Hello,

We fit out research robots for single sites. A university vision laboratory has asked us for an eight-wheeled indoor research rover that carries a panoramic camera, to study how a robot finds its way from pictures of the whole room. We would order one a year at most. Think of a mid-priced product: sound, with no money spent on show.

It drives at 0.6 m/s on level lino and carpet, and climbs one 10 degree ramp with its payload. It must turn round in an aisle 800 mm wide. It travels upright in a crate that is 550 mm long, 460 mm wide and 750 mm high inside. Two people lift it, so keep it to 22 kg without payload.

The panorama must be one picture, taken in one instant from at least 0.5 m above the floor, with no blind strip in it. A second camera looks ahead. The laboratory uses a PC/104 computer (15 W) and a PC/104 frame grabber (2 W) with two video inputs, and a radio modem. They also record sound, and the rooms are dusty, so there can be no fans. The rooms are kept at 22 °C.

The payload is a 5 kg instrument, 75 x 200 mm and 80 mm high, held by four M4 screws on 50 x 140 mm. It should ride under cover.

Students walk around the rover. It must stop by itself when its front touches someone, at any speed it can drive, and a red button on top must stop the wheels. We need an hour's work from a charge. The batteries must come out with the rover standing on the floor, using ordinary hex keys.

A small machine and sheet-metal workshop will build it. At one a year there is no budget for moulds or press tools, and one fitter does the assembly.

Regards

## Design

## Turning on the spot sets the motors

I estimate 18 kg for the rover, so 23 kg (226 N) with its payload. The ramp asks 226 x sin 10° = 39 N, which on 50 mm wheel radius is 1 N m a side.

The 800 mm aisle asks more. Steering only the end wheels doesn't turn the rover on the spot, and steering all eight needs eight pivots and their linkage. Running the two sides against each other needs no extra parts, but the tyres scrub. The axles are 107.5 mm apart, so a wheel lies on average 107.5 mm fore or aft of the middle. With friction of 0.7 the scrub is 226 x 0.7 x 0.1075 = 17 N m. Over a 330 mm track that is 52 N, or 2.6 N m, a side.

A 24 V, 60 W gear motor a side gives its rated 3 N m at 115 rpm, which is 0.6 m/s on 100 mm tyres, and 6 N m at its peak. On carpet with friction of 1 the turn takes 3.7 N m, so turns there must be short.

## One motor for four wheels

A motor in each wheel would need eight drivers and encoders, and a wheel off the floor would waste its motor. With one motor a side, the torque goes to the wheels that grip. Chain would do this too, but it needs oil and makes noise in rooms where sound is recorded. I use three toothed belts a side, of 5 mm pitch and 9 mm wide, on 24-tooth pulleys.

The motors lie across the floor, staggered: the left one drives axle 2, the right one axle 3. At peak torque, shared evenly, the middle belt passes 3 N m, which is 3,000 / 19.1 = 157 N. If the wheels beyond it do all the work, that doubles.

Each side member is a 16 mm milled 6061 case, closed by a 3 mm plate of 5052. The end belts run inside it. The middle belt runs inboard of the plate, under a printed guard. The driven axle is fixed. The other three bearing housings slide 2 mm each way to tighten the belts, with their screws outside, behind the wheel.

Each motor sits in a milled saddle whose two dowels pass the plate and enter the case, so it is located from the same part as its axle. A jaw coupling rated at 9 N m takes up what is left.

## Wheels on short axles

A rigid rover on an uneven floor may stand on two wheels at opposite corners, with 113 N on each. The tyre's middle is 9.5 mm outboard of the outer bearing's middle, and the two 6001 bearings are 11 mm apart. The outer one takes 113 x 20.5 / 11 = 211 N. Skidding adds 79 N at the ground, so 79 x 50 / 11 = 360 N more. The sum is about a quarter of the bearing's static rating. The outer bearing lies inside the hollow hub, which keeps this overhang short.

## The whole room through one video input

The grabber has two inputs and the forward camera takes one. A ring of cameras is therefore out, and a turning camera doesn't take its picture in one instant. One camera looking up at a convex mirror does.

The mirror is a spherical cap 44 mm across with a radius of 26 mm, turned and polished from 6061, 124 mm above the lens. The horizon falls about 17 mm from its middle, inside the rim, and some 0.61 m above the floor.

Struts would each cut a strip out of the picture, so a clear acrylic tube, 90 mm across with a 3 mm wall, carries the mirror. Its faced ends and turned seats align the mirror. Radial plays add up to 0.33 mm and the camera's tilt to about 0.15 mm, so the mirror lies within 0.5 mm of the lens's axis. The housing, cap and mirror holder are turned from ABS. Four M5 bolts clamp the mast through metal pillars, so their force runs through metal only.

## Touching a person

A padded beam, 414 mm wide, covers the tyres' 368 mm. It slides back 15 mm on two steel arms, and a cam on each arm opens a switch. The drivers then brake forward motion and still allow reverse. At full stroke the beam's back stays 4.75 mm clear of the tyres, or 2.75 mm where belt tightening has moved a front axle fully forward. A blow at one corner swings the beam and takes about 1 mm of that, and a push at its foot bends the arms and takes about as much again.

The beam starts 30 mm above the floor, as many shoe tips would pass under one that starts at 54 mm. The ramp sets the limit: when the front wheels reach its foot, it stands (109 - 4.4) x tan 10° = 18 mm high under the beam's front edge, and 23 mm if the beam moves 28 mm further out for a longer stroke. At full stroke the springs push back with 14 N an arm. On the 76 mm from the arms down to the beam's foot that is 1.1 N m, or about 73 MPa beside the arm's slot.

I estimate 3 mm to trip and 6 to 10 mm to brake from 0.3 m/s, which fits the stroke. From 0.6 m/s braking takes four times as far, which doesn't. The foam and the steel stops then take the rest: 23 x 0.6² / 2 = 4.1 J, or a peak of about 800 N if the foam gives 10 mm.

Down the ramp gravity takes 1.7 m/s² off the braking's 0.3² / (2 x 0.01) = 4.5 m/s², so 0.3 m/s would need 3 + 1,000 x 0.3² / (2 x 2.8) = 19 mm. An accelerometer chip on the control board therefore senses the slope, and the controller keeps to 0.2 m/s there, which needs 10 mm.

## A covered body without a fan

The body is a welded frame of 10 mm square 6061 bar with screwed-on panels. A folded sheet box would be lighter, but its sides would be structure, and here every side has to open.

The electronics stand on a deck over the motors. The computer and the payload share a 2 mm shelf above. Half the payload, 25 N, acts 47 mm from the rail on a strip 85 mm wide, which gives 21 MPa.

The computer's 15 W go through a soft pad and a 70 x 70 x 5 mm spreader into the shelf. I estimate 2 K over the pad, 1 K over the paste, 8 K of spreading, 12 to 18 K from shelf to bay air, and 15 to 21 K from bay to room. That puts the processor at 60 to 72 °C.

Two 12 V 5 Ah lead batteries hold 120 Wh, of which I count on about 80 at this rate. Electronics take some 28 W and driving perhaps 30 W on average.

## Making one

With no moulds or press tools, shapes come from plate, bar and sheet: milled cases, turned hubs and housings, laser-cut panels and a few plain bends. The frame is drilled after welding, except for the shelf rails' threads, so weld distortion doesn't move the other holes. Its sheets have 4 mm holes on M3 screws, and shims fill the gap of about 1 mm between posts and side members. Motors, batteries, bearings, belts, tyres, cameras and switches are bought.

## Leads, assembly and service

The fitter joins the two inner plates by cross members, then screws on each case with its axles and belts in place. The frame is lowered onto two pins and the rear bar, and bolted. Tray, bumper, wheels, shelf and roof follow. Motor leads rise through a grommet in the deck. The roof's cameras, radio and stop button plug in from below. Leads cross ahead of the batteries, which slide out at the rear once a panel and a door, four screws each, are off.

The motors' plugs are reached only from below, with the tray off.

## Check against the brief

- **Speed 0.6 m/s:** 115 rpm gives 0.602 m/s at 24 V. Low batteries give less, so it isn't shown for the whole hour and has to be measured.
- **10 degree ramp, laden:** met, 1 N m a side against 3.
- **Turn in 800 mm:** the space is enough, as the bumper's corners sweep a circle of 680 mm. The torque is to be tested: lino asks 2.6 of the rated 3 N m, a thin margin on an assumed friction, and carpet asks more than the rating, for a time that the motors' maker must confirm.
- **Crate:** met, at 482 x 414 x 673 mm.
- **22 kg:** 18 kg estimated; to be weighed.
- **Panorama:** met, one picture all round from about 0.61 m. The mirror's holder cuts it off about 13° above the horizon. Whether the laboratory needs more, and so a narrower holder, is still to be asked. The forward camera has the second input.
- **No fans at 22 °C:** none fitted; the processor's temperature is to be tested.
- **Payload:** met, on four M4 nuts in the shelf, behind the panels. Its top, at 160 + 80 = 240 mm, lies under the leads at 256 mm, and the shelf's 21 MPa compares with a yield of about 190 MPa.
- **Stop on touch at any speed:** missed. The stroke covers 0.3 m/s, and the rover should be held to that among people. The beam starts 30 mm above the floor, so a lower shoe tip, such as a thin sandal's, can still pass under it without tripping it. A hinged lip must close that gap: the ramp lifts it freely, but a push from the front passes on to the beam and trips the switches. The stroke must grow to at least 3 + 4 x 10 = 43 mm, with longer cams and springs to suit, which sets the beam 28 mm further out, still within crate and aisle; the braking distance has to be measured before the stroke is fixed. Where they are now, the cams would meet the cross tube after some 24 mm and the longer springs would meet the rear guides' screws, so new places for both have to be worked out.
- **Red button:** met on the level. It cuts the drive and shorts both motors. Missed on the ramp, where the wheels still creep. Each motor needs a spring-closed brake that grips whenever its drive is cut and holds more than the ramp's 1 N m a side; its current comes off the hour's charge, and whether it fits the 29 mm free behind the motor has to be checked.
- **One hour:** about 58 Wh needed of 80, which leaves 22 Wh for the two brakes; to be tested.
- **Battery change:** met, eight screws from the rear.
- **One a year, no moulds or press tools:** met. One fitter can bolt the frame alone, as it rests on pins; the rest of the assembly is to be tried.
- **Mid price:** not costed; parts and hours have to be added up before release.

Weak spots, all still open:
- Under the left panel a gap some 40 mm high stays open beside the switch box, so dust can reach the boards. A sheet strip must close it before the processor is tested.
- There is no holding brake. On the ramp the laden rover creeps at an estimated 20 mm/s, so it should be parked across the slope.
- A sideways push of about 177 x 165 / 660 = 44 N on the mast's cap tips it. Someone who leans on it can bring it down. A short knock only rocks it: with its centre of gravity an estimated 150 mm up, it falls from a lean of atan(165 / 150) = 48°, where the usual stability test asks 10°. Within the crate and the 0.5 m view, a lower mast and a wider track would raise the 44 N only to about 60 N, so the mast needs a sprung foot that gives way before the rover tips.
- A full-speed blow on the bumper's lower edge, 76 mm below its arms, bends them: 400 N an arm makes 30 N m, or about 2,100 MPa beside the slot, beyond their steel's strength. The beam needs stops low on the side members.
- The middle belt needs a test for tooth jump at peak torque. If it jumps, or its maker allows less than 314 N, it must be wider.

I haven't drawn the longer stroke, the motor brakes and the other changes named above yet, so the model that follows lacks them. Those to bumper, brakes and mast protect people, and I won't release the rover for building until all of them are in.

design.py (build123d, millimetres) builds the pieces and their assembly, and ends with product, the parts list, where each made piece names the folder of its shop programs. Its other words: bodies: what moves as one, the first standing still; joins: how the copies of a body hold; joints: a tree, each at 0 in the pose drawn; holds_by: the pair that keeps a setting, or hand, or load; stops: copies that meet at the end of a range; couples: gears, screws, belts and cables; followers: pushed along until they touch; rolls: how it runs on the floor; springs: their two ends; cables: drawn only; order: each copy with the way it comes from, and how far; show: about six seconds of the product at work; along: threaded on before the wire is fixed; carries: the load of its use; yearly: how many are made in a year; spec: the ratings, loads, sizes and flows of such a product; drives: what moves each axis; tools: tool points with their payload. Part 1 of 4:

FILE: design.py
"""An eight-wheeled, skid-steered research rover with a panoramic mirror mast.

The bumper points to -x, the rover's left side to -y; x = 0 lies between the middle axles.
"""
import math

from build123d import *


LEFT, RIGHT = SIDES = (-1, 1)
UP, DOWN, FORE, AFT = (0, 0, 1), (0, 0, -1), (-1, 0, 0), (1, 0, 0)
STANDS = (Align.CENTER, Align.CENTER, Align.MIN)
HANGS = (Align.CENTER, Align.CENTER, Align.MAX)
CLEAR = {3: 3.4, 4: 4.5, 5: 5.5, 6: 6.6}  # clearance holes, ISO 273
SINK = {3: 6.72, 4: 8.96, 5: 11.2, 6: 13.44}  # countersinks for ISO 10642
CLINCH_HOLE, CLINCH_BODY = {3: 4.2, 4: 5.4, 5: 6.4}, {3: (6.3, 1.5), 4: (7.9, 2), 5: (8.7, 2)}  # self-clinching nuts
INSERT_D, INSERT_L, INSERT_ROOM = 4, 6, 1.5  # M3 heat-set inserts
LEAD = 0.5  # lead-in chamfer
DOWEL_D, DOWEL_SLIP = 4, 4.03  # ISO 2338 m6 pins: the reamed holes that they are pressed into and slip into

# Wheels
TYRE_D, TYRE_W, TYRE_Y = 100, 38, 165
PITCH = 107.5
AXLE_X = [(k - 1.5) * PITCH for k in range(4)]
AXLE_Z = TYRE_D / 2
DRIVEN = {LEFT: 1, RIGHT: 2}  # the axle that each motor turns
RIM_D, RIM_W, RIM_LIP_D, RIM_LIP = 48, 28, 56, 3
DISH_D, DISH_FLOOR_D, DISH_DEPTH, HUB_CONE = 35, 28, 7.5, 1.5
HUB_ROOM_D, HUB_WEB = 40, 12  # the hollow back takes the bearing housing
HUB_W = RIM_W + RIM_LIP
HUB_ROOM = HUB_W - DISH_DEPTH - HUB_WEB
BOSS_D, BOSS_T, BOSS_CHAMFER = 18, 4, 2

# Side members: a milled case outside, a flat plate inside; outlines in (x, z)
PLATE_Y, PLATE_T, CASE_T, CASE_WALL = 123, 3, 16, 3
CASE_Y = PLATE_Y + PLATE_T
CASE_OUT = CASE_Y + CASE_T
CASE_TOP, NOSE_R, SLOPE = 104, 40, 18
STEP_X, STEP_R, KNEE_X, CORNER_R, HORN_R = -137, 3.5, 33, 3, 5
SEAM_W, SEAM_DEPTH, SEAM_SPANS = 1.5, 0.5, [(6, 26), (74, 100)]  # the nose is one with the case and its joint line is milled
INNER_SEAM_SPANS = [(6, 41), (55, 100)]  # the same line on the inner plate
BELT_ROOM, HEAD_ROOM, ISLAND_D, TIP_ROOM = 45, 13, 14, (4, 2)
TENSION = 4  # slide of the undriven housings
CASE_SCREWS, CASE_SCREW_SEAT = [(-116, 99), (-78, 99), (-18, 99), (KNEE_X, 98)], (6, 3.5)
CASE_NUT_SEAT = (7, CLINCH_BODY[3][1])  # the case screws' steel nuts lie flush in the inner plate, so that the frame passes them
LOW_SCREW_X, LOW_SCREW_Z = (22, 129), 21  # behind the tyres
ISLAND_AT = (PITCH, AXLE_Z)
SIDE_SCREWS, SIDE_SCREW_SEAT = [(-131, 84), ISLAND_AT], (8, 3)
STRIP_L, STRIP_T, STRIP_HOLES = 44, 3, 24
STRIP_SEATS = [(0, 14), (3, 24)]  # axle, and the strip's middle along the slope from that axle's tangent point
STRIP_TAP = 7
POST_BOLT_Z, POST_BOLT_SEAT = 92, (9, 6.5)
BAR_X, BAR_D, BAR_TAP = 89, 12, 16  # ahead of the batteries
TUBE_AT, TUBE_D, TUBE_WALL = (-103, 77), 40, 2
PLUG_D, PLUG_L, PLUG_LIP, PLUG_PRESS = 36.5, 12, 2, 0.08
ROD_AT, ROD_D = (-135, 48), 10
ROD_THREAD, ROD_TAP = 4, 12  # its screws are countersunk, so that the front pulleys can slide over them
FLAT_L, FLAT_DEPTH = 8, 1  # under the rod, for the front block's set screw
AXLE_HOLE = 20
BLOCK_X, BLOCK_Z, BLOCK_W, BLOCK_R = (-168, -126), (34, 78), 34, 3
SOCKET_X, SOCKET_D, KNOB_Z, KNOB_GAP, ROD_HOLE = -150, 14, 52, 3, 10.2

# Axle cartridge, with 6001 bearings, DIN 6885 keys and DIN 471 and 472 circlips
AXLE_D, SEAT_D, SLIP_D, COLLAR_D, COLLAR_T = 12, 12.01, 11.98, 16, 2
BEARING_D, BEARING_W, SPACER_L, SPACER_BORE = 28, 8, 3, 12.1
SPIGOT_D, SPIGOT_PLAY, FLANGE_D, FLANGE_T, BARREL_D = 34, 0.05, 66, 3.5, 36
HOUSING_SCREW_AT, HOUSING_TAP = (9, 26.5), 9.5  # the heads lie outside, behind the wheel
HOUSING_LIP, HOUSING_LIP_D, HOUSING_L = 1.5, 24, 23
BORE_CLIP_D, BORE_CLIP_W, BORE_CLIP_T = 29.4, 1.3, 1.2
SHAFT_CLIP_D, SHAFT_CLIP_W, SHAFT_CLIP_T = 11.5, 1.1, 1
KEY_W, KEY_L, KEYWAY_L, KEY_DEPTH, HUB_KEY_DEPTH = 4, 10, 10.2, 2.5, 1.8
HOUSING_Y = CASE_OUT - CASE_WALL
BEARING_Y = [HOUSING_Y + HOUSING_LIP + k * (BEARING_W + SPACER_L) for k in range(2)]
PAIR_L = 2 * BEARING_W + SPACER_L
WEB_Y = BEARING_Y[0] + PAIR_L + SPACER_L
AXLE_NOSE = PAIR_L + SPACER_L + HUB_WEB - 0.5  # from the collar to the wheel end
AXLE_TAP = 11
END_TAIL, MIDDLE_TAIL = 17, 45.5  # from the collar's outer face to the inner end

# Belts and pulleys, HTD 5M; the pulleys are ordered without hubs, at this width
TEETH, TOOTH_PITCH, BELT_W, PULLEY_W, PULLEY_D = 24, 5, 9, 12, 42
PULLEY_GAP = 4.5
PULLEY_Y = [BEARING_Y[0] - COLLAR_T - PULLEY_W - k * (PULLEY_W + PULLEY_GAP) for k in range(2)]
GUARD_R, GUARD_WALL, GUARD_H, GUARD_SCREW_Z, GUARD_BOSS_D, GUARD_HOLE = 24, 1.2, 16.5, 27.5, 9, 27  # the coupling passes its holes

# Tray, motors and batteries
SHEET_T = 2
TRAY_X, TRAY_Y, TRAY_Z, TRAY_FRONT_TOP, TRAY_REAR_TOP = (-118, 190), 117, 12, 54, 68
EAR_X, EAR_PLAY, REBATE_R = (-108, 146), 1, 3.5  # the tray's ears lie flat in a rebate under each side member
EAR_Y = CASE_OUT - CASE_WALL - EAR_PLAY
TRAY_SCREW_X, TRAY_SCREW_Y, TRAY_TAP = (-100, 0, 138), 131.5, 10.5
FLOOR = TRAY_Z + SHEET_T
MOTOR_D, MOTOR_Y, MOTOR_PCD, MOTOR_BOSS_D, MOTOR_SHAFT_D, MOTOR_SHAFT_L = 42, 65, 35, 25, 8, 22
MOTOR_KEY_W, MOTOR_KEY_L, MOTOR_KEY_DEPTH, MOTOR_HUB_KEY_DEPTH = 3, 14, 1.8, 1.4  # DIN 6885
GEAR_L, CAN_L, ENCODER_L, MOTOR_SOCKET = 50, 67, 14, 26
MOTOR_BOSS_PLAY = 0.03  # the boss is h8
BRACKET_T, BRACKET_W, BRACKET_H, BRACKET_LEG, BRACKET_L = 4, 42, 65, 8, PLATE_Y - MOTOR_Y  # a saddle over the belt guard
BRACKET_SCREW_X, BRACKET_TAP = 16, 9.5
DOWEL_L, DOWEL_IN, DOWEL_ROOM = 16, 8, 1.5  # its dowels pass the inner plate and enter the case, which seats the driven axle
COUPLING_D, COUPLING_HUB, COUPLING_JAW, COUPLING_SCREW_L = 25, 11, 8, 5
BATTERY, BATTERY_TAB = (90, 70, 101), (35, 20, 6)
BATTERY_PLAY = 0.8  # the pair slides in from the rear with its link on, and nothing grips it until the door is shut
SHIM, SHIM_FITTED, SHIM_Z = (60, 20, 4.5), 3, 50  # foam on the door takes up the batteries' tolerance, and presses them against the stop
BATTERY_X, BATTERY_Y = TRAY_X[1] - SHIM_FITTED - BATTERY[0] / 2, (BATTERY[1] + BATTERY_PLAY) / 2
DOORWAY_X, DOORWAY_Y, DOOR_W, DOOR_FOOT, DOOR_SCREW_Y, DOOR_SCREW_Z = 184, 73, 200, 16, 90, (28, 58)
TONGUE_L, TONGUE_W, PAD, PAD_FITTED = 60, 90, (20, 80, 10), 9  # the door's padded tongue lies between the terminals and holds the batteries down
TONGUE_Z = FLOOR + BATTERY[2] + PAD_FITTED
PILLAR_X, PILLAR_D, PILLAR_L, PILLAR_TAP = (115, 170), 10, 40, 10
PILLAR_Y = BATTERY_Y + (BATTERY[1] + PILLAR_D) / 2 + BATTERY_PLAY
ANGLE, ANGLE_L, ANGLE_NUT = 15, 120, (8, 45)

# Frame and skin
POST, FRAME_TAP, FRAME_HOLE = 10, 8.2, 4  # solid bar; the sheets that meet it have wide holes
POST_SHIM = (12, 24, 1)  # picked to fill the gap that welding leaves between post and side member
FRAME_X, FRAME_Y, POST_FOOT, FRAME_TOP, SHELF_Z = (-75, 200), PLATE_Y - POST_SHIM[2], 84, 305, 158
FRAME_MID, FRAME_L = sum(FRAME_X) / 2, FRAME_X[1] - FRAME_X[0]
POST_X, POST_Y = (FRAME_X[0] + POST / 2, FRAME_X[1] - POST / 2), FRAME_Y - POST / 2
SIDE_RAIL_L, END_RAIL_L = FRAME_L - 2 * POST, 2 * (FRAME_Y - POST)
RAIL_Z = (SHELF_Z - POST / 2, FRAME_TOP - POST / 2)
ROOF_SCREW_X, SHELF_SCREW_X, END_SCREW_Y, END_SCREW_Z = (-57, 182), (-35, 160), 88, 147
DECK_SCREW_X, SWITCH_SCREW_X = (-48, 64), (112, 154)
DRIVER_WAY = 4.5  # a straight driver passes the roof rails to the shelf's screws
PANEL_T, PANEL_R, PANEL_FOOT, END_PANEL_FOOT = 1.5, 1.5, {LEFT: 144, RIGHT: 109}, 95
ROOF_TOP, ROOF_CORNER = FRAME_TOP + SHEET_T, 5
SHELF_L, SHELF_NOTCH = SIDE_RAIL_L - 2, (22, 32)  # the notches let the cables up the rear posts
PAYLOAD_X, PAYLOAD_Y = (-50, 0), 70  # four M4 for the payload, ahead of the computer
DECK_X, DECK_W, DECK_Z = (-62, 78), 2 * FRAME_Y - 2, POST_BOLT_Z - POST / 2 - SHEET_T
REST_AT, REST_L = (-14, DECK_Z - DOWEL_D / 2), 12  # the frame stands on two pins and the rear bar while it is bolted
BAR_AT = (BAR_X, POST_BOLT_Z - (POST + BAR_D) / 2)
GROMMET_HOLE, GROMMET_BORE = 16, 12
DECK_GROMMET_AT, DECK_GROMMET_HOLE, DECK_GROMMET_BORE = (0, -39), 25, 19  # the motor leads' board plugs pass it
STANDOFF_L = 10

# Electrics; a board's plugs are (x, y, turn) from its middle
VOLTS, FUSE_AMPS, MOTOR_AMPS = 24, 15, 6  # a motor's current at its peak torque
BOARD_T, BOARD_R, BOARD_HOLE, POWER_PIN = 1.6, 2, 3.2, 2.7
BOARD_Z = DECK_Z + STANDOFF_L
DRIVER, DRIVER_AT = (56, 40), {LEFT: (-26, -5), RIGHT: (41, -5)}
DRIVER_HOLES = [(x, y) for x in (-24, 24) for y in (-16, 16)]
DRIVER_POWER = {"supply": (-2.5, 15, 180), "motor": (15.5, -12, 270)}
DRIVER_SIGNAL, DRIVER_PAIRS = {"command": (11.5, 15, 0)}, {"brake": (-15, 15, 0)}
CONTROL, CONTROL_AT = (128, 88), (10, 62)
CONTROL_HOLES = [(x, y) for x in (-59, 0, 59) for y in (-39, 39)]
CONTROL_POWER = {"battery": (54, -18, 90), "main switch": (54, -3.5, 90), "right driver": (44, -24, 180), "left driver": (30, -24, 0), "converter": (14, -24, 0)}
# Commands have five poles, encoders four and the serial line three, so that none of these leads fits a socket of another kind
CONTROL_SIGNAL = {"left command": (-42, -36, 0), "right command": (-18, -36, 0)}
CONTROL_ENCODERS, CONTROL_SERIAL = {"left encoder": (-56, 25, 90), "right encoder": (-56, -7, 90)}, {"serial": (-16, 37, 0)}
CONTROL_PAIRS = {"left bumper": (-44, 37, 0), "right bumper": (-34, 37, 0), "stop": (12, 37, 0), "reset": (24, 37, 0), "meter": (36, 37, 0), "charge": (48, 37, 0),
                 "left brake": (10, -38, 0), "right brake": (22, -38, 0)}
POWER_PLUG_H, POWER_POLES, SIGNAL_PLUG_H, SIGNAL_POLES = 21, 5, 10, 2.5
CONVERTER, CONVERTER_AT, CONVERTER_HOLES = (128, 56, 25), (11, -83), [(-50, 0), (50, 0)]
CARD, CARD_AT, CARD_GAP = (90, 96), (70, 0), 15  # PC/104
CARD_HOLES = [(-40, -42.9), (40, -42.9), (-36.2, 42.9), (37.5, 42.9)]
CARD_Z = SHELF_Z + STANDOFF_L
CARD_PORTS = {"power": -30, "radio": -10, "compass": 10, "serial": 30}  # y of the sockets on its rear edge
VIDEO_X, VIDEO_H = (-20, 2), 14
# The processor lies under its card. Its 15 W pass a soft pad and a spreader, which is bedded in paste, into the shelf and the frame
PROCESSOR, PROCESSOR_T, THERMAL_PAD_T = 40, 1.8, 1.5  # the pad is squeezed to 1.2
SPREADER, SPREADER_T, SPREADER_SCREW = 70, 5, 28
SPREADER_TOP = SHELF_Z + SHEET_T + SPREADER_T

# Switch panel, in the gap under the left panel; places in (x, z) from its middle
SWITCH_BOX, SWITCH_BOX_X, SWITCH_BOX_WALL, SWITCH_BOX_FOOT, SWITCH_BOX_R = (86, 44, 24), 133, 3, 6, 4
SWITCH_BOX_Z = POST_BOLT_Z + POST / 2 + SWITCH_BOX[1] / 2
LID_Y, LID_SCREW_IN, LID_TAP = FRAME_Y - 0.5, 3.5, 9
LID_HOLES = {"main": (-30, 0, 12.2), "meter": (-2, 1, 26.2), "fuse": (26, 10, 12.2), "charge": (20, -8.5, 8.2), "reset": (33, -4, 7.2)}

# Bumper
BUMPER_X, BUMPER_W, BUMPER_Z, BUMPER_R = -270, 414, (30, 131), 4  # low enough for most shoe tips, and clear of the ramp's foot
SKIN_T, FOAM_T, BACKING_T = 1, 25, 9
SKIN_SEAM = (1.5, 0.3)  # width and depth of the seam down the middle of its face
BACK_X = BUMPER_X + SKIN_T + FOAM_T + BACKING_T
BUMPER_H, BUMPER_MID = BUMPER_Z[1] - BUMPER_Z[0], sum(BUMPER_Z) / 2
BATTEN_L, BATTEN_W, BATTEN_T, BATTEN_SCREWS = 408, 20, 4, (-180, -60, 60, 180)
WOOD_HEAD, WOOD_PILOT = 6, 2.1
BATTEN_OFFSET = BUMPER_H / 2 - SKIN_T - BATTEN_W / 2
STILE_L, STILE_W, STILE_T = 94, 20, 6  # under the foam, which gives round them; each takes the bolts of an arm and of both battens
ARM_T, ARM_BEND_R, ARM_END, ARM_Y = 3, 4.5, 14, CASE_Y + CASE_T / 2
GUIDE_X, GUIDE_D, GUIDE_L, GUIDE_TAP, STROKE = (-126, -8), 5, 5, 11, 15
BUSH_D, BUSH_L, BUSH_FLANGE_D, BUSH_FLANGE_T, GUIDE_SLOT = 6, 4, 10, 0.5, 6.3  # at the front the arms slide on plastic bushes, under PTFE washers
# The rear slots are wide: struck at a corner, the beam swings about the far bush and trips the near switch before a flank touches, so it can't wedge.
# Their ends stop the stroke on the screws' steel shoulders, and spare the bushes.
FLOAT_SLOT, OVERRUN, KEEPER_D, KEEPER_T, WASHER_BORE = 10, 0.5, 15, 1, 5.3
ARM_Z = CASE_TOP + BUSH_FLANGE_T
CAM_X, CAM_Y, CAM_FOOT, CAM_RAMP, CAM_RAMP_L = (-172, -140.5), 112.5, 88, 35, 6
LIMIT_AT, LIMIT_HOLES = (-154.5, 73.4), [(-11.1, 5.15), (11.1, -5.15)]  # V3 switch
LIMIT_T, LIMIT_HINGE = 10.3, (-11.5, 8.2)
SETTER, SETTER_DROP, SETTER_SLOTS, SETTER_TRAVEL = (52, 27, 4), 3.5, [(-19.5, 0), (20, -9)], 3  # the slotted plate that sets each switch to its cam
SETTER_CORNER = 10  # clears the side screw's tip
LIMIT_Y = PLATE_Y - SETTER[2] - LIMIT_T / 2
SHOE_X, SHOE_L, SHOE_W = -60, 8, 8
SHOE_GAP = 0.5  # to the pocket's front wall, which holds shoe and squeezed spring while the arm is off
SPRING_D, SPRING_WIRE, SPRING_L, SPRING_FREE, SPRING_COILS = 7.5, 0.7, 34, 45, 14
SPRING_ROOM, SPRING_ROOM_W, SPRING_ROOM_R = 8.25, 11, 2  # wide enough for the shoe when the beam swings
SPRING_X = (SHOE_X + SHOE_L / 2, SHOE_X + SHOE_L / 2 + SPRING_L)
SPRING_Y, SPRING_Z = CASE_Y + SPRING_ROOM_W / 2, CASE_TOP - SHOE_W / 2

# Mast
MAST_X = 72
PLINTH, PLINTH_H, PLINTH_R, PLINTH_EDGE = 130, 40, 15, 4
PLINTH_WALL, MAST_PCD, MAST_CABLE_D = 7, 72, 22
MAST_FLANGE_D, MAST_FLANGE_T = 122, 14
# The mast's bolts clamp metal only: washer, pillar, roof and nut. The flange is caught between each pillar's shoulder and washer, and the plinth is a cover
MAST_PILLAR_D, MAST_PILLAR_PLAY, MAST_NECK_D, MAST_NECK_L, MAST_NECK_PLAY, MAST_BOLT_SEAT = 16, 0.5, 9, 7.5, 0.1, 16
MAST_D, MAST_WALL, MAST_PLAY, GLASS_PLAY = 90, 3, 0.2, 0.4
GLASS_SEAT_D, GLASS_NECK_D, GLASS_FIT = 85, 89, 0.1  # the tube's turned seats and faced ends keep the mirror on the lens's axis, and its glue seals it
SLEEVE_H, SLEEVE_SPIGOT = 76, 31
SLEEVE_BORE, SLEEVE_TOP, FLANGE_SPIGOT_H, FLANGE_SPIGOT_BORE = 78, 12, 16, 62
RADIAL_ANGLES, RADIAL_Z = (75, 180, 285), 8  # between the mast's bolts
CAP_D, CAP_H, MAST_TOP = 122, 29, 673
CAP_SOCKET, CAP_PILOT = 20, 2  # the tube is glued into the cap
CAP_LID_D, CAP_LID_T, CAP_PCD = 114, CAP_H - CAP_SOCKET - CAP_PILOT, 102  # the mirror lifts out with a lid that lies flush in the cap's top
HOLDER_D, HOLDER_Z, HOLDER_WALL, HOLDER_FLOOR = 80, 621, 5, 10
MIRROR_D, MIRROR_H, MIRROR_LAND = 44, 13, 1
MIRROR_SPIGOT_D, MIRROR_TAP = 20, 17  # its stud reaches up to the cap
FLANGE_Z = ROOF_TOP + PLINTH_H
SLEEVE_Z = FLANGE_Z + MAST_FLANGE_T
CAP_Z = MAST_TOP - CAP_H
GLASS_Z = SLEEVE_Z + SLEEVE_H
GLASS_L = CAP_Z + CAP_SOCKET - GLASS_Z
HOLDER_L = CAP_Z + CAP_SOCKET + CAP_PILOT - HOLDER_Z
LENS_D, LENS_TOP = 22, 484
EYE_L, EYE_PLAY = 80, 0.05  # the mast camera is a plain barrel, which slides and turns in a reamed holder
EYE_HOLDER_D, EYE_HOLDER_L, EYE_RIM_D, EYE_RIM_T, EYE_HOLDER_PLAY = 34, 48, 42, 3, 0.1
EYE_SCREW_L, EYE_SCREW_DROP, EYE_SCREW_ANGLE = 6, 40, 25  # a key reaches its set screw through the housing, with the mirror in place
SLEEVE_END = SLEEVE_Z + SLEEVE_H + SLEEVE_SPIGOT
EYE_Z = LENS_TOP - EYE_L

# Roof units; their screws and plugs come from below
CAMERA_AT, CAMERA_SCREWS = (-44, 0), [(0, -24), (0, 24)]
STOP_AT, STOP_BOX, STOP_BASE_H, STOP_LID_H, STOP_TRAVEL, STOP_SCREWS = (103, 92), 46, 23, 15, 4, [(-15, 12), (15, -12)]
RADIO, RADIO_AT, RADIO_SCREWS, RADIO_SOCKET, AERIAL_TOP = (66, 120, 26), (179, 8), [(-10, -40), (-10, 40)], (-14, -18), 400
COMPASS, COMPASS_AT, COMPASS_SCREWS = (56, 28, 13), (-26, 82), [(-18, 0), (18, 0)]
COMPASS_PLUG, COMPASS_PLUG_IN, COMPASS_PLUG_Z = (7, 9.8, 4.5), 4.5, 6  # JST PH, four poles
M8_SOCKET_D, M8_SOCKET_L, M8_THREAD_L, M8_PLUG_L, M8_HOLE = 11, 8, 6.5, 25.5, 12  # M8 A-coded connectors, IEC 61076-2-104
CORES_D = 3.5  # shielded cable
UNIT_SEAM = (0.8, 0.4)  # width and depth of the joint lines in the units' cases
ROOF_GROMMETS = [(-40, -92), (128, -92), (40, 90), (MAST_X, 0)]  # the two on the left are spare, for a payload's leads


def around(radius, angle, centre=(0, 0)):
    return centre[0] + radius * math.cos(math.radians(angle)), centre[1] + radius * math.sin(math.radians(angle))


def shifted(points, by):
    return [(x + by[0], y + by[1]) for x, y in points]


def on_slope(axle, along, above=0):
    """A point of the sloping top over an end axle, from where the slope touches the nose's circle."""
    return around(along, SLOPE, around(NOSE_R + above, 90 + SLOPE, (AXLE_X[axle], AXLE_Z)))


def both_sides(xs, y):
    return [(x, s * y) for s in SIDES for x in xs]


def corners(x, y):
    return both_sides((-x, x), y)


def at_motor(side, points):
    return shifted(points, (AXLE_X[DRIVEN[side]], AXLE_Z))


AXLES = [(x, AXLE_Z) for x in AXLE_X]
CASE_HOLES = CASE_SCREWS + [(s * x, LOW_SCREW_Z) for s in SIDES for x in LOW_SCREW_X]
POST_HOLES = [(x, POST_BOLT_Z) for x in POST_X]
TRAY_HOLES = both_sides(TRAY_SCREW_X, TRAY_SCREW_Y)
GUARD_HOLES = [(0, AXLE_Z + s * GUARD_SCREW_Z) for s in SIDES]
STRIP_SCREWS = [(k, middle + s * STRIP_HOLES / 2) for k, middle in STRIP_SEATS for s in SIDES]
HOUSING_HOLES = corners(*HOUSING_SCREW_AT)
HOUSING_SCREWS = [p for axle in AXLES for p in shifted(HOUSING_HOLES, axle)]
MOTOR_HOLES = [around(MOTOR_PCD / 2, 45 + 90 * k) for k in range(4)]
BRACKET_DOWELS, BRACKET_SCREWS = both_sides([0], (BRACKET_H - BRACKET_LEG) / 2), corners(BRACKET_SCREW_X, (BRACKET_H - BRACKET_LEG) / 2)
CASE_DOWEL_DEPTH = DOWEL_L - DOWEL_IN - PLATE_T + DOWEL_ROOM
MAST_HOLES = [around(MAST_PCD / 2, 45 + 90 * k) for k in range(4)]
PILLARS = both_sides(PILLAR_X, PILLAR_Y)
ANGLE_X = BATTERY_X - BATTERY[0] / 2
ANGLE_BOLTS = [(ANGLE_X - ANGLE_NUT[0], s * ANGLE_NUT[1]) for s in SIDES]
TRAY_BOLTS = PILLARS + ANGLE_BOLTS
DOOR_HOLES = [(s * DOOR_SCREW_Y, z) for s in SIDES for z in DOOR_SCREW_Z]
PAYLOAD_HOLES = both_sides(PAYLOAD_X, PAYLOAD_Y)
DECK_STANDOFFS = [p for s in SIDES for p in shifted(DRIVER_HOLES, DRIVER_AT[s])] + shifted(CONTROL_HOLES, CONTROL_AT)
LID_SCREWS = [(s * (SWITCH_BOX[0] / 2 - LID_SCREW_IN), t * (SWITCH_BOX[1] / 2 - LID_SCREW_IN)) for s in SIDES for t in SIDES]
SIDE_PANEL_HOLES = [(x, z) for x in POST_X for z in RAIL_Z]
END_PANEL_HOLES = [(s * y, z) for s in SIDES for y, z in ((POST_Y, END_SCREW_Z), (END_SCREW_Y, RAIL_Z[1]))]
SETTER_HOLES = shifted(SETTER_SLOTS, LIMIT_AT)
TIP_HOLES = GUARD_HOLES + SETTER_HOLES[:1]  # where screws in the inner plate reach the case
STILE_HOLES = both_sides([0], BATTEN_OFFSET)
SPREADER_HOLES = corners(SPREADER_SCREW, SPREADER_SCREW)
CAP_HOLES = [around(CAP_PCD / 2, 120 * k) for k in range(3)]
UNIT_SOCKETS = {"camera": CAMERA_AT, "stop": STOP_AT, "radio": shifted([RADIO_SOCKET], RADIO_AT)[0]}
UNIT_SCREWS = shifted(CAMERA_SCREWS, CAMERA_AT) + shifted(STOP_SCREWS, STOP_AT) + shifted(RADIO_SCREWS, RADIO_AT) + shifted(COMPASS_SCREWS, COMPASS_AT)


# ---------------------------------------------------------------- side members

def side_outline():
    front, rear = (AXLE_X[0], AXLE_Z), (AXLE_X[3], AXLE_Z)
    run = lambda axle, x: (x - on_slope(axle, 0)[0]) / math.cos(math.radians(SLOPE))
    step, dip, horn = on_slope(0, run(0, STEP_X)), on_slope(3, 0), on_slope(3, run(3, AXLE_X[3] + NOSE_R))
    with BuildSketch() as outline:
        with BuildLine():
            Polyline(on_slope(0, 0), step, (STEP_X, CASE_TOP), (KNEE_X, CASE_TOP), dip, horn, around(NOSE_R, 0, rear))
            RadiusArc(around(NOSE_R, 0, rear), around(NOSE_R, 270, rear), NOSE_R)
            Line(around(NOSE_R, 270, rear), around(NOSE_R, 270, front))
            ThreePointArc(around(NOSE_R, 270, front), around(NOSE_R, 180, front), on_slope(0, 0))
        make_face()
        for corner, radius in ((step, STEP_R), (dip, 2 * CORNER_R), (horn, HORN_R)):
            fillet(outline.vertices().sort_by_distance((*corner, 0))[0], radius)
    return Sketch([f if f.normal_at().Z > 0 else -f for f in outline.faces()])


def belt_room():
    with BuildSketch() as room:
        with Locations((0, AXLE_Z)):
            SlotCenterToCenter(3 * PITCH + TENSION, BELT_ROOM)
        for x, z in (TUBE_AT, BAR_AT):
            SlotCenterPoint((x, (AXLE_Z + z) / 2), (x, z), HEAD_ROOM)
        with Locations(ISLAND_AT):
            Circle(ISLAND_D / 2, mode=Mode.SUBTRACT)
    return room.sketch


def tray_rebate():
    with BuildSketch() as rebate:
        with Locations((sum(EAR_X) / 2, FLOOR / 2)):
            RectangleRounded(EAR_X[1] - EAR_X[0] + 2 * REBATE_R + EAR_PLAY, FLOOR, REBATE_R)
    return rebate.sketch


def spring_room():
    start, floor = SHOE_X - SHOE_L / 2 - SHOE_GAP, CASE_TOP - SPRING_ROOM
    with BuildSketch() as room:
        with Locations((start, floor)):
            RectangleRounded(SPRING_X[1] - start, SPRING_ROOM + 2 * SPRING_ROOM_R, SPRING_ROOM_R, align=Align.MIN)
        for x in (start + SPRING_ROOM_R, SPRING_X[1] - SPRING_ROOM_R):
            SlotCenterPoint((x, floor + SPRING_ROOM_R), (x, floor), 2 * SPRING_ROOM_R)  # keeps the seats of shoe and spring flat
    return room.sketch


def nose_seam(spans):
    with BuildSketch() as seam:
        for low, high in spans:
            SlotCenterPoint((STEP_X, (low + high) / 2), (STEP_X, high), SEAM_W)
    return seam.sketch


def housing_seats(side):
    """Round at the driven axle; slots at the others, whose housings slide to tighten the belts."""
    with BuildSketch() as seats:
        for k, axle in enumerate(AXLES):
            with Locations(axle):
                Circle(SPIGOT_D / 2) if k == DRIVEN[side] else SlotCenterToCenter(TENSION, SPIGOT_D)
    return seats.sketch


def side_case(side):
    """It is screwed on from outside, and comes off with its four axles and three belts. Drawn as the left one: inner face on z = 0, outer face above."""
    with BuildPart() as case:
        extrude(side_outline(), CASE_T)
        extrude(belt_room(), CASE_T - CASE_WALL, mode=Mode.SUBTRACT)
        extrude(tray_rebate(), CASE_T - CASE_WALL, mode=Mode.SUBTRACT)
        extrude(spring_room(), SPRING_ROOM_W, mode=Mode.SUBTRACT)
        extrude(housing_seats(side), CASE_T, mode=Mode.SUBTRACT)
        with Locations(Plane.XY.offset(CASE_T)):
            for holes, thread_d, (seat_d, seat_depth) in ((CASE_HOLES, 3, CASE_SCREW_SEAT), (SIDE_SCREWS, 4, SIDE_SCREW_SEAT), (POST_HOLES, 5, POST_BOLT_SEAT)):
                with Locations(*holes):
                    CounterBoreHole(CLEAR[thread_d] / 2, seat_d / 2, seat_depth)
            with Locations(*HOUSING_SCREWS):
                Hole(4 / 2, HOUSING_TAP)
        with Locations(*[Plane((x, z, 0), z_dir=DOWN) for x, z in at_motor(side, BRACKET_DOWELS)]):
            CounterSinkHole(DOWEL_SLIP / 2, DOWEL_SLIP / 2 + LEAD, CASE_DOWEL_DEPTH, 90)
        with Locations(*TIP_HOLES):
            Hole(TIP_ROOM[0] / 2, TIP_ROOM[1])
        with Locations(*[Plane((x, FLOOR, TRAY_SCREW_Y - CASE_Y), z_dir=(0, -1, 0)) for x in TRAY_SCREW_X]):
            Hole(4 / 2, TRAY_TAP)
        with Locations(*[Plane((x, CASE_TOP, CASE_T / 2), z_dir=(0, 1, 0)) for x in GUIDE_X]):
            Hole(4 / 2, GUIDE_TAP)
        with Locations(*[Plane((*on_slope(k, along), CASE_T / 2), z_dir=(*around(1, 90 + SLOPE), 0)) for k, along in STRIP_SCREWS]):
            Hole(3 / 2, STRIP_TAP)
        with BuildSketch(Plane.XY.offset(CASE_T)):
            add(nose_seam(SEAM_SPANS))
        extrude(amount=-SEAM_DEPTH, mode=Mode.SUBTRACT)
        if side == RIGHT:
            mirror(about=Plane.XY, mode=Mode.REPLACE)
    return case.part


def make_left_case():
    return side_case(LEFT)


def make_right_case():
    return side_case(RIGHT)


def inner_plate_blank():
    with BuildSketch() as blank:
        add(side_outline())
        add(tray_rebate(), mode=Mode.SUBTRACT)
        with Locations((0, AXLE_Z)):
            SlotCenterToCenter(PITCH + TENSION, BELT_ROOM, mode=Mode.SUBTRACT)  # the middle belt passes, with its pulleys
        with Locations(AXLES[0], AXLES[3]):
            SlotCenterToCenter(TENSION, AXLE_HOLE, mode=Mode.SUBTRACT)
        for holes, d in (([TUBE_AT, BAR_AT], CLEAR[6]), (POST_HOLES, CLEAR[5])):
            with Locations(*holes):
                Circle(d / 2, mode=Mode.SUBTRACT)
    return blank.sketch


def inner_plate(side):
    with BuildPart() as plate:
        extrude(inner_plate_blank(), PLATE_T)
        with Locations(Plane.XY.offset(PLATE_T)):
            for holes, d in ((GUARD_HOLES + SETTER_HOLES, 3), (SIDE_SCREWS, CLINCH_HOLE[4]), ([REST_AT], DOWEL_D), (at_motor(side, BRACKET_DOWELS), DOWEL_SLIP)):
                with Locations(*holes):
                    Hole(d / 2)
            for holes, d in ((at_motor(side, BRACKET_SCREWS), 3), ([ROD_AT], ROD_THREAD)):
                with Locations(*holes):
                    CounterSinkHole(CLEAR[d] / 2, SINK[d] / 2, counter_sink_angle=90)
        with Locations(*[Plane((x, z, 0), z_dir=DOWN) for x, z in CASE_HOLES]):
            CounterBoreHole(CLINCH_HOLE[3] / 2, CASE_NUT_SEAT[0] / 2, CASE_NUT_SEAT[1])
        extrude(nose_seam(INNER_SEAM_SPANS), SEAM_DEPTH, dir=UP, mode=Mode.SUBTRACT)
        if side == RIGHT:
            mirror(about=Plane.XY, mode=Mode.REPLACE)
    return plate.part


def make_left_inner_plate():
    return inner_plate(LEFT)


def make_right_inner_plate():
    return inner_plate(RIGHT)


def make_cap_strip():
    with BuildPart() as strip:
        Box(STRIP_L, CASE_T, STRIP_T, align=HANGS)
        with GridLocations(STRIP_HOLES, 0, 2, 1):
            CounterSinkHole(CLEAR[3] / 2, SINK[3] / 2, counter_sink_angle=90)
    return strip.part


# ---------------------------------------------------------------- cross members

def make_cross_tube():
    half = PLATE_Y - PLUG_LIP
    with BuildPart() as tube:
        Cylinder(TUBE_D / 2, 2 * half)
        Hole(TUBE_D / 2 - TUBE_WALL)
        with Locations(Plane.XY.offset(half), Plane((0, 0, -half), z_dir=DOWN)):
            CounterSinkHole(PLUG_D / 2, PLUG_D / 2 + LEAD, PLUG_L + 1, 90)
    return tube.part


def make_tube_plug():
    with BuildPart() as plug:
        Cylinder((PLUG_D + PLUG_PRESS) / 2, PLUG_LIP + PLUG_L, align=HANGS)
        chamfer(plug.edges().group_by(Axis.Z)[0], LEAD)
        Cylinder(TUBE_D / 2, PLUG_LIP, align=HANGS)
        Hole(6 / 2)
    return plug.part


def tie_bar(d, length, thread, depth):
    with BuildPart() as bar:
        Cylinder(d / 2, length)
        chamfer(bar.edges().filter_by(GeomType.CIRCLE), LEAD)
        with Locations(Plane.XY.offset(length / 2), Plane((0, 0, -length / 2), z_dir=DOWN)):
            Hole(thread / 2, depth)
    return bar.part


def make_rear_bar():
    return tie_bar(BAR_D, 2 * PLATE_Y, 6, BAR_TAP)


def make_front_rod():
    with BuildPart() as rod:
        add(tie_bar(ROD_D, 2 * PLATE_Y, ROD_THREAD, ROD_TAP))
        with Locations((ROD_D - FLAT_DEPTH, 0, 0)):
            Box(ROD_D, ROD_D, FLAT_L, mode=Mode.SUBTRACT)
    return rod.part


def block_outline():
    with BuildSketch() as outline:
        with Locations((sum(BLOCK_X) / 2 - SOCKET_X, 0)):
            RectangleRounded(BLOCK_X[1] - BLOCK_X[0], BLOCK_W, BLOCK_R)
    return outline.sketch


def make_front_block():
    """A socket for an upright accessory post, which the knob clamps. Origin: the socket's lower mouth."""
    rod = (ROD_AT[0] - SOCKET_X, 0, ROD_AT[1] - BLOCK_Z[0])
    with BuildPart() as block:
        extrude(block_outline(), BLOCK_Z[1] - BLOCK_Z[0])
        with Locations((0, 0, BLOCK_Z[1] - BLOCK_Z[0])):
            CounterSinkHole(SOCKET_D / 2, SOCKET_D / 2 + LEAD, counter_sink_angle=90)
        with Locations(Plane(rod, z_dir=(0, 1, 0))):
            Hole(ROD_HOLE / 2)
        with Locations(rod):
            Cylinder(5 / 2, rod[2], align=HANGS, mode=Mode.SUBTRACT)
        with Locations(Plane((0, 0, KNOB_Z - BLOCK_Z[0]), z_dir=FORE)):
            Cylinder(5 / 2, SOCKET_X - BLOCK_X[0], align=STANDS, mode=Mode.SUBTRACT)
    return block.part


# ---------------------------------------------------------------- wheel cartridge

def make_bearing_housing():
    """Origin: the spigot's end, inside the case."""
    spigot, clip = (SPIGOT_D - SPIGOT_PLAY) / 2, HOUSING_LIP + PAIR_L
    with BuildPart() as housing:
        Cylinder(spigot, CASE_WALL, align=STANDS)
        with Locations((0, 0, CASE_WALL)):
            Cylinder(FLANGE_D / 2, FLANGE_T, align=STANDS)
            Cylinder(BARREL_D / 2, HOUSING_L - CASE_WALL, align=STANDS)
        chamfer(housing.edges().group_by(Axis.Z)[0] + housing.edges().group_by(Axis.Z)[-1], LEAD)
        with Locations((0, 0, HOUSING_L)):
            Hole(HOUSING_LIP_D / 2)
            CounterSinkHole(BEARING_D / 2, BEARING_D / 2 + LEAD, HOUSING_L - HOUSING_LIP, 90)
        with Locations((0, 0, clip)):
            Cylinder(BORE_CLIP_D / 2, BORE_CLIP_W, align=STANDS, mode=Mode.SUBTRACT)
        with BuildSketch(Plane.XY.offset(CASE_WALL)):
            with Locations(*HOUSING_HOLES):
                SlotCenterToCenter(TENSION, CLEAR[4])
        extrude(amount=FLANGE_T, mode=Mode.SUBTRACT)
    return housing.part


def axle_keys(pulleys):
    """Middles of the keyways, from the collar's outer face: the hub's, the pulleys', and on a middle axle the coupling's."""
    coupling = [COUPLING_HUB / 2 + LEAD - MIDDLE_TAIL] if pulleys == 2 else []
    return [WEB_Y + HUB_WEB / 2 - 0.5 - BEARING_Y[0]] + [y + PULLEY_W / 2 - BEARING_Y[0] for y in PULLEY_Y[:pulleys]] + coupling


def stub_axle(tail, pulleys):
    with BuildPart() as axle:
        with Locations((0, 0, -tail)):
            Cylinder(SLIP_D / 2, tail + AXLE_NOSE, align=STANDS)
        chamfer(axle.edges().filter_by(GeomType.CIRCLE), LEAD)
        Cylinder(SEAT_D / 2, PAIR_L, align=STANDS)
        Cylinder(COLLAR_D / 2, COLLAR_T, align=HANGS)
        with BuildSketch(Plane.XY.offset(PULLEY_Y[pulleys - 1] - BEARING_Y[0])):
            Circle(COLLAR_D / 2)
            Circle(SHAFT_CLIP_D / 2, mode=Mode.SUBTRACT)
        extrude(amount=-SHAFT_CLIP_W, mode=Mode.SUBTRACT)
        with BuildSketch(Plane.YZ.offset(AXLE_D / 2 - KEY_DEPTH)):
            with Locations(*[(0, z) for z in axle_keys(pulleys)]):
                SlotOverall(KEYWAY_L, KEY_W, rotation=90)
        extrude(amount=KEY_W, mode=Mode.SUBTRACT)
        with Locations((0, 0, AXLE_NOSE)):
            Hole(5 / 2, AXLE_TAP)
    return axle.part


def make_end_axle():
    return stub_axle(END_TAIL, 1)


def make_middle_axle():
    return stub_axle(MIDDLE_TAIL, 2)


def ring(outer, bore, length):
    with BuildPart() as part:
        Cylinder(outer / 2, length, align=STANDS)
        Hole(bore / 2)
    return part.part


def make_bearing_spacer():
    return ring(COLLAR_D, SPACER_BORE, SPACER_L)


def make_pulley_spacer():
    return ring(COLLAR_D, SPACER_BORE, PULLEY_GAP)


def make_hub():
    """Origin: the rim's inner end."""
    rim, lip, floor = RIM_D / 2, RIM_LIP_D / 2, HUB_W - DISH_DEPTH
    with BuildPart() as hub:
        with BuildSketch(Plane.XZ):
            Polygon((HUB_ROOM_D / 2, 0), (rim - 1, 0), (rim, 1), (rim, RIM_W), (lip, RIM_W), (lip, HUB_W - 1), (lip - 1, HUB_W), (lip - 3, HUB_W),
                    (DISH_D / 2, HUB_W - HUB_CONE), (DISH_FLOOR_D / 2, floor), (AXLE_D / 2, floor), (AXLE_D / 2, HUB_ROOM + LEAD), (AXLE_D / 2 + LEAD, HUB_ROOM),
                    (HUB_ROOM_D / 2, HUB_ROOM), align=None)
        revolve(axis=Axis.Z)
        Box(AXLE_D / 2 + HUB_KEY_DEPTH, KEY_W, HUB_W, align=(Align.MIN, Align.CENTER, Align.MIN), mode=Mode.SUBTRACT)
    return hub.part


def make_hub_washer():
    with BuildPart() as washer:
        Cylinder(BOSS_D / 2, BOSS_T, align=HANGS)
        chamfer(washer.edges().group_by(Axis.Z)[-1], BOSS_CHAMFER)
        CounterSinkHole(CLEAR[5] / 2, SINK[5] / 2, counter_sink_angle=90)
    return washer.part


def make_belt_guard():
    with BuildPart() as guard:
        with BuildSketch():
            SlotCenterToCenter(PITCH + TENSION, 2 * GUARD_R)
        extrude(amount=GUARD_H)
        with BuildSketch(Plane.XY.offset(GUARD_WALL)):
            SlotCenterToCenter(PITCH + TENSION, 2 * (GUARD_R - GUARD_WALL))
        extrude(amount=GUARD_H, mode=Mode.SUBTRACT)
        with GridLocations(0, 2 * GUARD_SCREW_Z, 1, 2):
            Cylinder(GUARD_BOSS_D / 2, GUARD_H, align=STANDS)
            Hole(CLEAR[3] / 2)
        with GridLocations(PITCH, 0, 2, 1):
            Hole(GUARD_HOLE / 2)
    return guard.part


def bracket_outline():
    with BuildSketch() as outline:
        RectangleRounded(BRACKET_W, BRACKET_H, 1)
    return outline.sketch


def make_motor_bracket():
    """The motor's pilot and the dowel holes are reamed in one set-up. Origin: the middle of the motor's face; the legs stand on the inner plate."""
    with BuildPart() as bracket:
        extrude(bracket_outline(), BRACKET_L)
        with Locations((0, 0, BRACKET_T)):
            Box(BRACKET_W, BRACKET_H - 2 * BRACKET_LEG, BRACKET_L, align=STANDS, mode=Mode.SUBTRACT)
        with Locations(Plane((0, 0, 0), z_dir=DOWN)):
            CounterSinkHole(MOTOR_BOSS_D / 2, MOTOR_BOSS_D / 2 + LEAD, counter_sink_angle=90)
        with Locations(*MOTOR_HOLES):
            Hole(CLEAR[4] / 2)
        with Locations(Plane.XY.offset(BRACKET_L)):
            with Locations(*BRACKET_DOWELS):
                Hole(DOWEL_D / 2, DOWEL_IN + DOWEL_ROOM)
            with Locations(*BRACKET_SCREWS):
                Hole(3 / 2, BRACKET_TAP)
    return bracket.part


# ---------------------------------------------------------------- bent sheet

def bent_section(plane, points, thickness, radius=None):
    """The section of a strip whose middle follows the points. The inside radius is one thickness, if none is given."""
    with BuildSketch(plane) as section:
        with BuildLine() as middle:
            FilletPolyline(*points, radius=(radius or thickness) + thickness / 2)
        band = middle.wire().offset_2d(thickness / 2, kind=Kind.ARC)
        add(Face(band))
        for end, before in ((points[0], points[1]), (points[-1], points[-2])):
            with Locations(Location(end, math.degrees(math.atan2(end[1] - before[1], end[0] - before[0])))):
                Rectangle(thickness, 2 * thickness, align=(Align.MIN, Align.CENTER), mode=Mode.SUBTRACT)
    return section.sketch


def make_tray():
    """It comes off downward, and bares the motors and their plugs. Origin: the underside."""
    half, (front, rear) = SHEET_T / 2, TRAY_X
    ends = [(front + half, TRAY_FRONT_TOP - TRAY_Z), (front + half, half), (rear - half, half), (rear - half, TRAY_REAR_TOP - TRAY_Z)]
    with BuildPart() as tray:
        extrude(bent_section(Plane.XZ, ends, SHEET_T), TRAY_Y, both=True)
        with BuildSketch():
            with Locations((sum(EAR_X) / 2, 0)):
                RectangleRounded(EAR_X[1] - EAR_X[0], 2 * EAR_Y, CORNER_R)
        extrude(amount=SHEET_T)
        with BuildSketch():
            with Locations((rear, 0)):
                RectangleRounded(2 * (rear - DOORWAY_X), 2 * DOORWAY_Y, 1)
        extrude(amount=TRAY_REAR_TOP, mode=Mode.SUBTRACT)
        with Locations(*TRAY_BOLTS, *TRAY_HOLES):
            Hole(CLEAR[4] / 2)
        with Locations(*[Plane((rear, y, z - TRAY_Z), z_dir=AFT) for y, z in DOOR_HOLES]):
            Hole(CLINCH_HOLE[4] / 2, SHEET_T)
    return tray.part


def make_battery_door():
    """Origin: its inner face, at the height of the ground."""
    half = SHEET_T / 2
    with BuildPart() as door:
        extrude(bent_section(Plane.XZ, [(half, DOOR_FOOT), (half, TONGUE_Z + half), (-TONGUE_L, TONGUE_Z + half)], SHEET_T), TONGUE_W / 2, both=True)
        with BuildSketch(Plane.YZ):
            with Locations((0, (DOOR_FOOT + TRAY_REAR_TOP) / 2)):
                RectangleRounded(DOOR_W, TRAY_REAR_TOP - DOOR_FOOT, CORNER_R)
            with Locations(*DOOR_HOLES):
                Circle(CLEAR[4] / 2, mode=Mode.SUBTRACT)
        extrude(amount=SHEET_T)
    return door.part


def make_battery_pillar():
    return tie_bar(PILLAR_D, PILLAR_L, 4, PILLAR_TAP)

def make_battery_pad():
    with BuildPart() as pad:
        with BuildSketch():
            RectangleRounded(*PAD[:2], 2)
        extrude(amount=PAD[2])
    return pad.part


def make_battery_shim():
    with BuildPart() as shim:
        with BuildSketch():
            RectangleRounded(*SHIM[:2], 2)
        extrude(amount=SHIM[2])
    return shim.part


def make_battery_stop():
    with BuildPart() as stop:
        with BuildSketch(Plane.XZ):
            Rectangle(ANGLE, SHEET_T, align=Align.MIN)
            Rectangle(SHEET_T, ANGLE, align=Align.MIN)
        extrude(amount=ANGLE_L / 2, both=True)
        with Locations(*both_sides(ANGLE_NUT[:1], ANGLE_NUT[1])):
            Hole(CLINCH_HOLE[4] / 2)
    return stop.part


# ---------------------------------------------------------------- frame

def frame_bar(length, holes):
    """Square bar along x about its middle. holes: (x, the face that it enters, diameter, through)."""
    with BuildPart() as bar:
        Box(length, POST, POST)
        for x, face, d, through in holes:
            with Locations(Plane((x, 0, 0), z_dir=face).offset(POST / 2)):
                Hole(d / 2, POST if through else FRAME_TAP)
    return bar.part


POST_MID, ACROSS = (POST_FOOT + FRAME_TOP) / 2, (0, 1, 0)
BARS = {  # every hole is entered from outside the frame, but for the shelf rails', which are tapped before welding
    **{name: (FRAME_TOP - POST_FOOT, [(POST_BOLT_Z - POST_MID, (0, hand, 0), 5, True), (END_SCREW_Z - POST_MID, UP, 3, False), *[(z - POST_MID, (0, hand, 0), 3, False) for z in RAIL_Z]])
       for name, hand in (("post", RIGHT), ("mirrored post", LEFT))},
    "foot rail": (SIDE_RAIL_L, [*[(x - FRAME_MID, DOWN, 3, False) for x in DECK_SCREW_X], *[(x - FRAME_MID, DOWN, CLEAR[3], True) for x in SWITCH_SCREW_X]]),
    "shelf rail": (SIDE_RAIL_L, [(x - FRAME_MID, UP, 3, False) for x in SHELF_SCREW_X]),
    "roof rail": (SIDE_RAIL_L, [*[(x - FRAME_MID, UP, 3, False) for x in ROOF_SCREW_X], *[(x - FRAME_MID, UP, DRIVER_WAY, True) for x in SHELF_SCREW_X]]),
    "shelf end rail": (END_RAIL_L, []),
    "roof end rail": (END_RAIL_L, [(s * END_SCREW_Y, UP, 3, False) for s in SIDES]),
}


def make_post():
    return frame_bar(*BARS["post"])


def make_mirrored_post():
    return frame_bar(*BARS["mirrored post"])


def make_foot_rail():
    return frame_bar(*BARS["foot rail"])


def make_shelf_rail():
    return frame_bar(*BARS["shelf rail"])


def make_roof_rail():
    return frame_bar(*BARS["roof rail"])


def make_shelf_end_rail():
    return frame_bar(*BARS["shelf end rail"])


def make_roof_end_rail():
    return frame_bar(*BARS["roof end rail"])


# ---------------------------------------------------------------- flat plates

def make_post_shim():
    """It drops over the post's bolt before that is tightened. Origin: the bolt."""
    foot = POST_FOOT - POST_BOLT_Z
    with BuildPart() as shim:
        with BuildSketch():
            with Locations((0, foot + POST_SHIM[1] / 2)):
                RectangleRounded(*POST_SHIM[:2], 1)
            SlotCenterPoint((0, foot), (0, 0), CLEAR[5], mode=Mode.SUBTRACT)
        extrude(amount=POST_SHIM[2])
    return shim.part


def make_deck():
    with BuildPart() as deck:
        with BuildSketch():
            with Locations((sum(DECK_X) / 2, 0)):
                RectangleRounded(DECK_X[1] - DECK_X[0], DECK_W, CORNER_R)
        extrude(amount=SHEET_T)
        with Locations(*both_sides(DECK_SCREW_X, POST_Y)):
            Hole(FRAME_HOLE / 2)
        with Locations(*shifted(CONVERTER_HOLES, CONVERTER_AT)):
            Hole(CLEAR[3] / 2)
        with Locations(*DECK_STANDOFFS):
            Hole(CLINCH_HOLE[3] / 2)
        with Locations(DECK_GROMMET_AT):
            Hole(DECK_GROMMET_HOLE / 2)
    return deck.part


def make_shelf():
    with BuildPart() as shelf:
        with BuildSketch() as flat:
            with Locations((FRAME_MID, 0)):
                Rectangle(SHELF_L, 2 * FRAME_Y)
            with Locations(*both_sides([FRAME_MID + SHELF_L / 2], FRAME_Y)):
                Rectangle(2 * SHELF_NOTCH[0], 2 * SHELF_NOTCH[1], mode=Mode.SUBTRACT)
            fillet(flat.vertices(), CORNER_R)
        extrude(amount=SHEET_T)
        with Locations(*both_sides(SHELF_SCREW_X, POST_Y)):
            Hole(FRAME_HOLE / 2)
        with Locations(*shifted(CARD_HOLES + SPREADER_HOLES, CARD_AT)):
            Hole(CLINCH_HOLE[3] / 2)
        with Locations(*PAYLOAD_HOLES):
            Hole(CLINCH_HOLE[4] / 2)
    return shelf.part


def make_heat_spreader():
    """Origin: the middle of its top."""
    with BuildPart() as spreader:
        Box(SPREADER, SPREADER, SPREADER_T, align=HANGS)
        with Locations(*SPREADER_HOLES):
            CounterSinkHole(CLEAR[3] / 2, SINK[3] / 2, counter_sink_angle=90)
    return spreader.part


def make_roof():
    with BuildPart() as roof:
        with BuildSketch() as flat:
            with Locations((FRAME_MID, 0)):
                Rectangle(FRAME_L, 2 * FRAME_Y)
            chamfer(flat.vertices(), ROOF_CORNER)
        extrude(amount=SHEET_T)
        for holes, d in ((both_sides(ROOF_SCREW_X, POST_Y), FRAME_HOLE), (UNIT_SCREWS, CLEAR[3]), (shifted(MAST_HOLES, (MAST_X, 0)), CLINCH_HOLE[5]),
                         (ROOF_GROMMETS, GROMMET_HOLE), (UNIT_SOCKETS.values(), M8_HOLE)):
            with Locations(*holes):
                Hole(d / 2)
    return roof.part


def panel(middle, width, foot, holes):
    with BuildPart() as sheet:
        with BuildSketch():
            with Locations((middle, (foot + FRAME_TOP) / 2)):
                RectangleRounded(width, FRAME_TOP - foot, PANEL_R)
        extrude(amount=PANEL_T)
        with Locations(*holes):
            Hole(FRAME_HOLE / 2)
    return sheet.part


def make_left_panel():
    return panel(FRAME_MID, FRAME_L + 2 * PANEL_T, PANEL_FOOT[LEFT], SIDE_PANEL_HOLES)


def make_right_panel():
    return panel(FRAME_MID, FRAME_L + 2 * PANEL_T, PANEL_FOOT[RIGHT], SIDE_PANEL_HOLES)


def make_end_panel():
    return panel(0, 2 * FRAME_Y - 0.5, END_PANEL_FOOT, END_PANEL_HOLES)


def switch_outline():
    with BuildSketch() as outline:
        RectangleRounded(*SWITCH_BOX[:2], 2)
    return outline.sketch


def switch_window():
    with BuildSketch() as window:
        with Locations((0, (SWITCH_BOX_FOOT - SWITCH_BOX_WALL) / 2)):
            Rectangle(SWITCH_BOX[0] - 2 * SWITCH_BOX_WALL, SWITCH_BOX[1] - SWITCH_BOX_WALL - SWITCH_BOX_FOOT)
        with Locations(*LID_SCREWS):
            Rectangle(2 * LID_SCREW_IN, 2 * LID_SCREW_IN, mode=Mode.SUBTRACT)
        offset(amount=-SWITCH_BOX_R, kind=Kind.ARC)
        offset(amount=SWITCH_BOX_R, kind=Kind.ARC)
    return window.sketch


def make_switch_box():
    """Origin: the middle of the face under the lid. It is open at the back, where the wires leave."""
    with BuildPart() as box:
        extrude(switch_outline(), -SWITCH_BOX[2])
        extrude(switch_window(), SWITCH_BOX[2], dir=DOWN, mode=Mode.SUBTRACT)
        with Locations(*LID_SCREWS):
            Hole(3 / 2, LID_TAP)
        with Locations(*[Plane((x - SWITCH_BOX_X, -SWITCH_BOX[1] / 2, POST_Y - LID_Y + PANEL_T), z_dir=(0, -1, 0)) for x in SWITCH_SCREW_X]):
            Hole(3 / 2, SWITCH_BOX_FOOT)
    return box.part


def make_switch_lid():
    with BuildPart() as lid:
        extrude(switch_outline(), PANEL_T)
        with Locations(*LID_SCREWS):
            Hole(CLEAR[3] / 2)
        for x, y, d in LID_HOLES.values():
            with Locations((x, y)):
                Hole(d / 2)
    return lid.part


def bare_board(size, holes, power_plugs=()):
    with BuildPart() as board:
        with BuildSketch():
            RectangleRounded(*size, BOARD_R)
        extrude(amount=BOARD_T)
        with Locations(*holes):
            Hole(BOARD_HOLE / 2)
        for x, y, turn in power_plugs:
            with Locations(*[around(s * POWER_POLES / 2, turn, (x, y)) for s in SIDES]):
                Hole(POWER_PIN / 2)  # XT30 pins
    return board.part


def make_driver_board():
    return bare_board(DRIVER, DRIVER_HOLES, DRIVER_POWER.values())


def make_control_board():
    return bare_board(CONTROL, CONTROL_HOLES, CONTROL_POWER.values())


# ---------------------------------------------------------------- bumper

def arm_slots():
    with BuildSketch() as slots:
        with Locations((GUIDE_X[0] - (STROKE + OVERRUN) / 2, 0)):
            SlotOverall(STROKE + OVERRUN + BUSH_D, GUIDE_SLOT)
        with Locations((GUIDE_X[1] - (STROKE - OVERRUN) / 2, 0)):
            RectangleRounded(STROKE + OVERRUN + GUIDE_D, FLOAT_SLOT, GUIDE_D / 2)
    return slots.sketch


def bumper_arm(side):
    """Hardened and tempered like a spring, so that a hand on the beam doesn't bend it. Drawn as the right one; origin: on its underside and middle line, at the rover's x = 0."""
    half, tab, cam = ARM_T / 2, BACK_X + BATTEN_T + ARM_T / 2, CAM_Y + ARM_T / 2 - ARM_Y
    foot = CAM_FOOT - ARM_Z
    with BuildPart() as arm:
        extrude(bent_section(Plane.XZ, [(tab, BUMPER_Z[1] - SKIN_T - ARM_Z), (tab, half), (ARM_END, half)], ARM_T, ARM_BEND_R), CASE_T / 2, both=True)
        extrude(bent_section(Plane.YZ.offset(CAM_X[0]), [(0, half), (cam, half), (cam, foot)], ARM_T, ARM_BEND_R), CAM_X[1] - CAM_X[0], dir=AFT)
        ramp = arm.edges().filter_by(Axis.Y).group_by(Axis.Z)[0].sort_by(Axis.X)[-1]
        chamfer(ramp, CAM_RAMP_L, angle=CAM_RAMP, reference=arm.faces().sort_by(Axis.Z)[0])
        extrude(arm_slots(), ARM_T, mode=Mode.SUBTRACT)
        with Locations((SHOE_X, SPRING_Y - ARM_Y, ARM_T)):
            CounterSinkHole(CLEAR[3] / 2, SINK[3] / 2, counter_sink_angle=90)
        with Locations(Plane((tab, 0, BUMPER_MID + BATTEN_OFFSET - ARM_Z), z_dir=AFT)):
            Hole(CLEAR[5] / 2, ARM_T)
        if side == LEFT:
            mirror(about=Plane.XZ, mode=Mode.REPLACE)
    return arm.part


def make_left_arm():
    return bumper_arm(LEFT)


def make_right_arm():
    return bumper_arm(RIGHT)
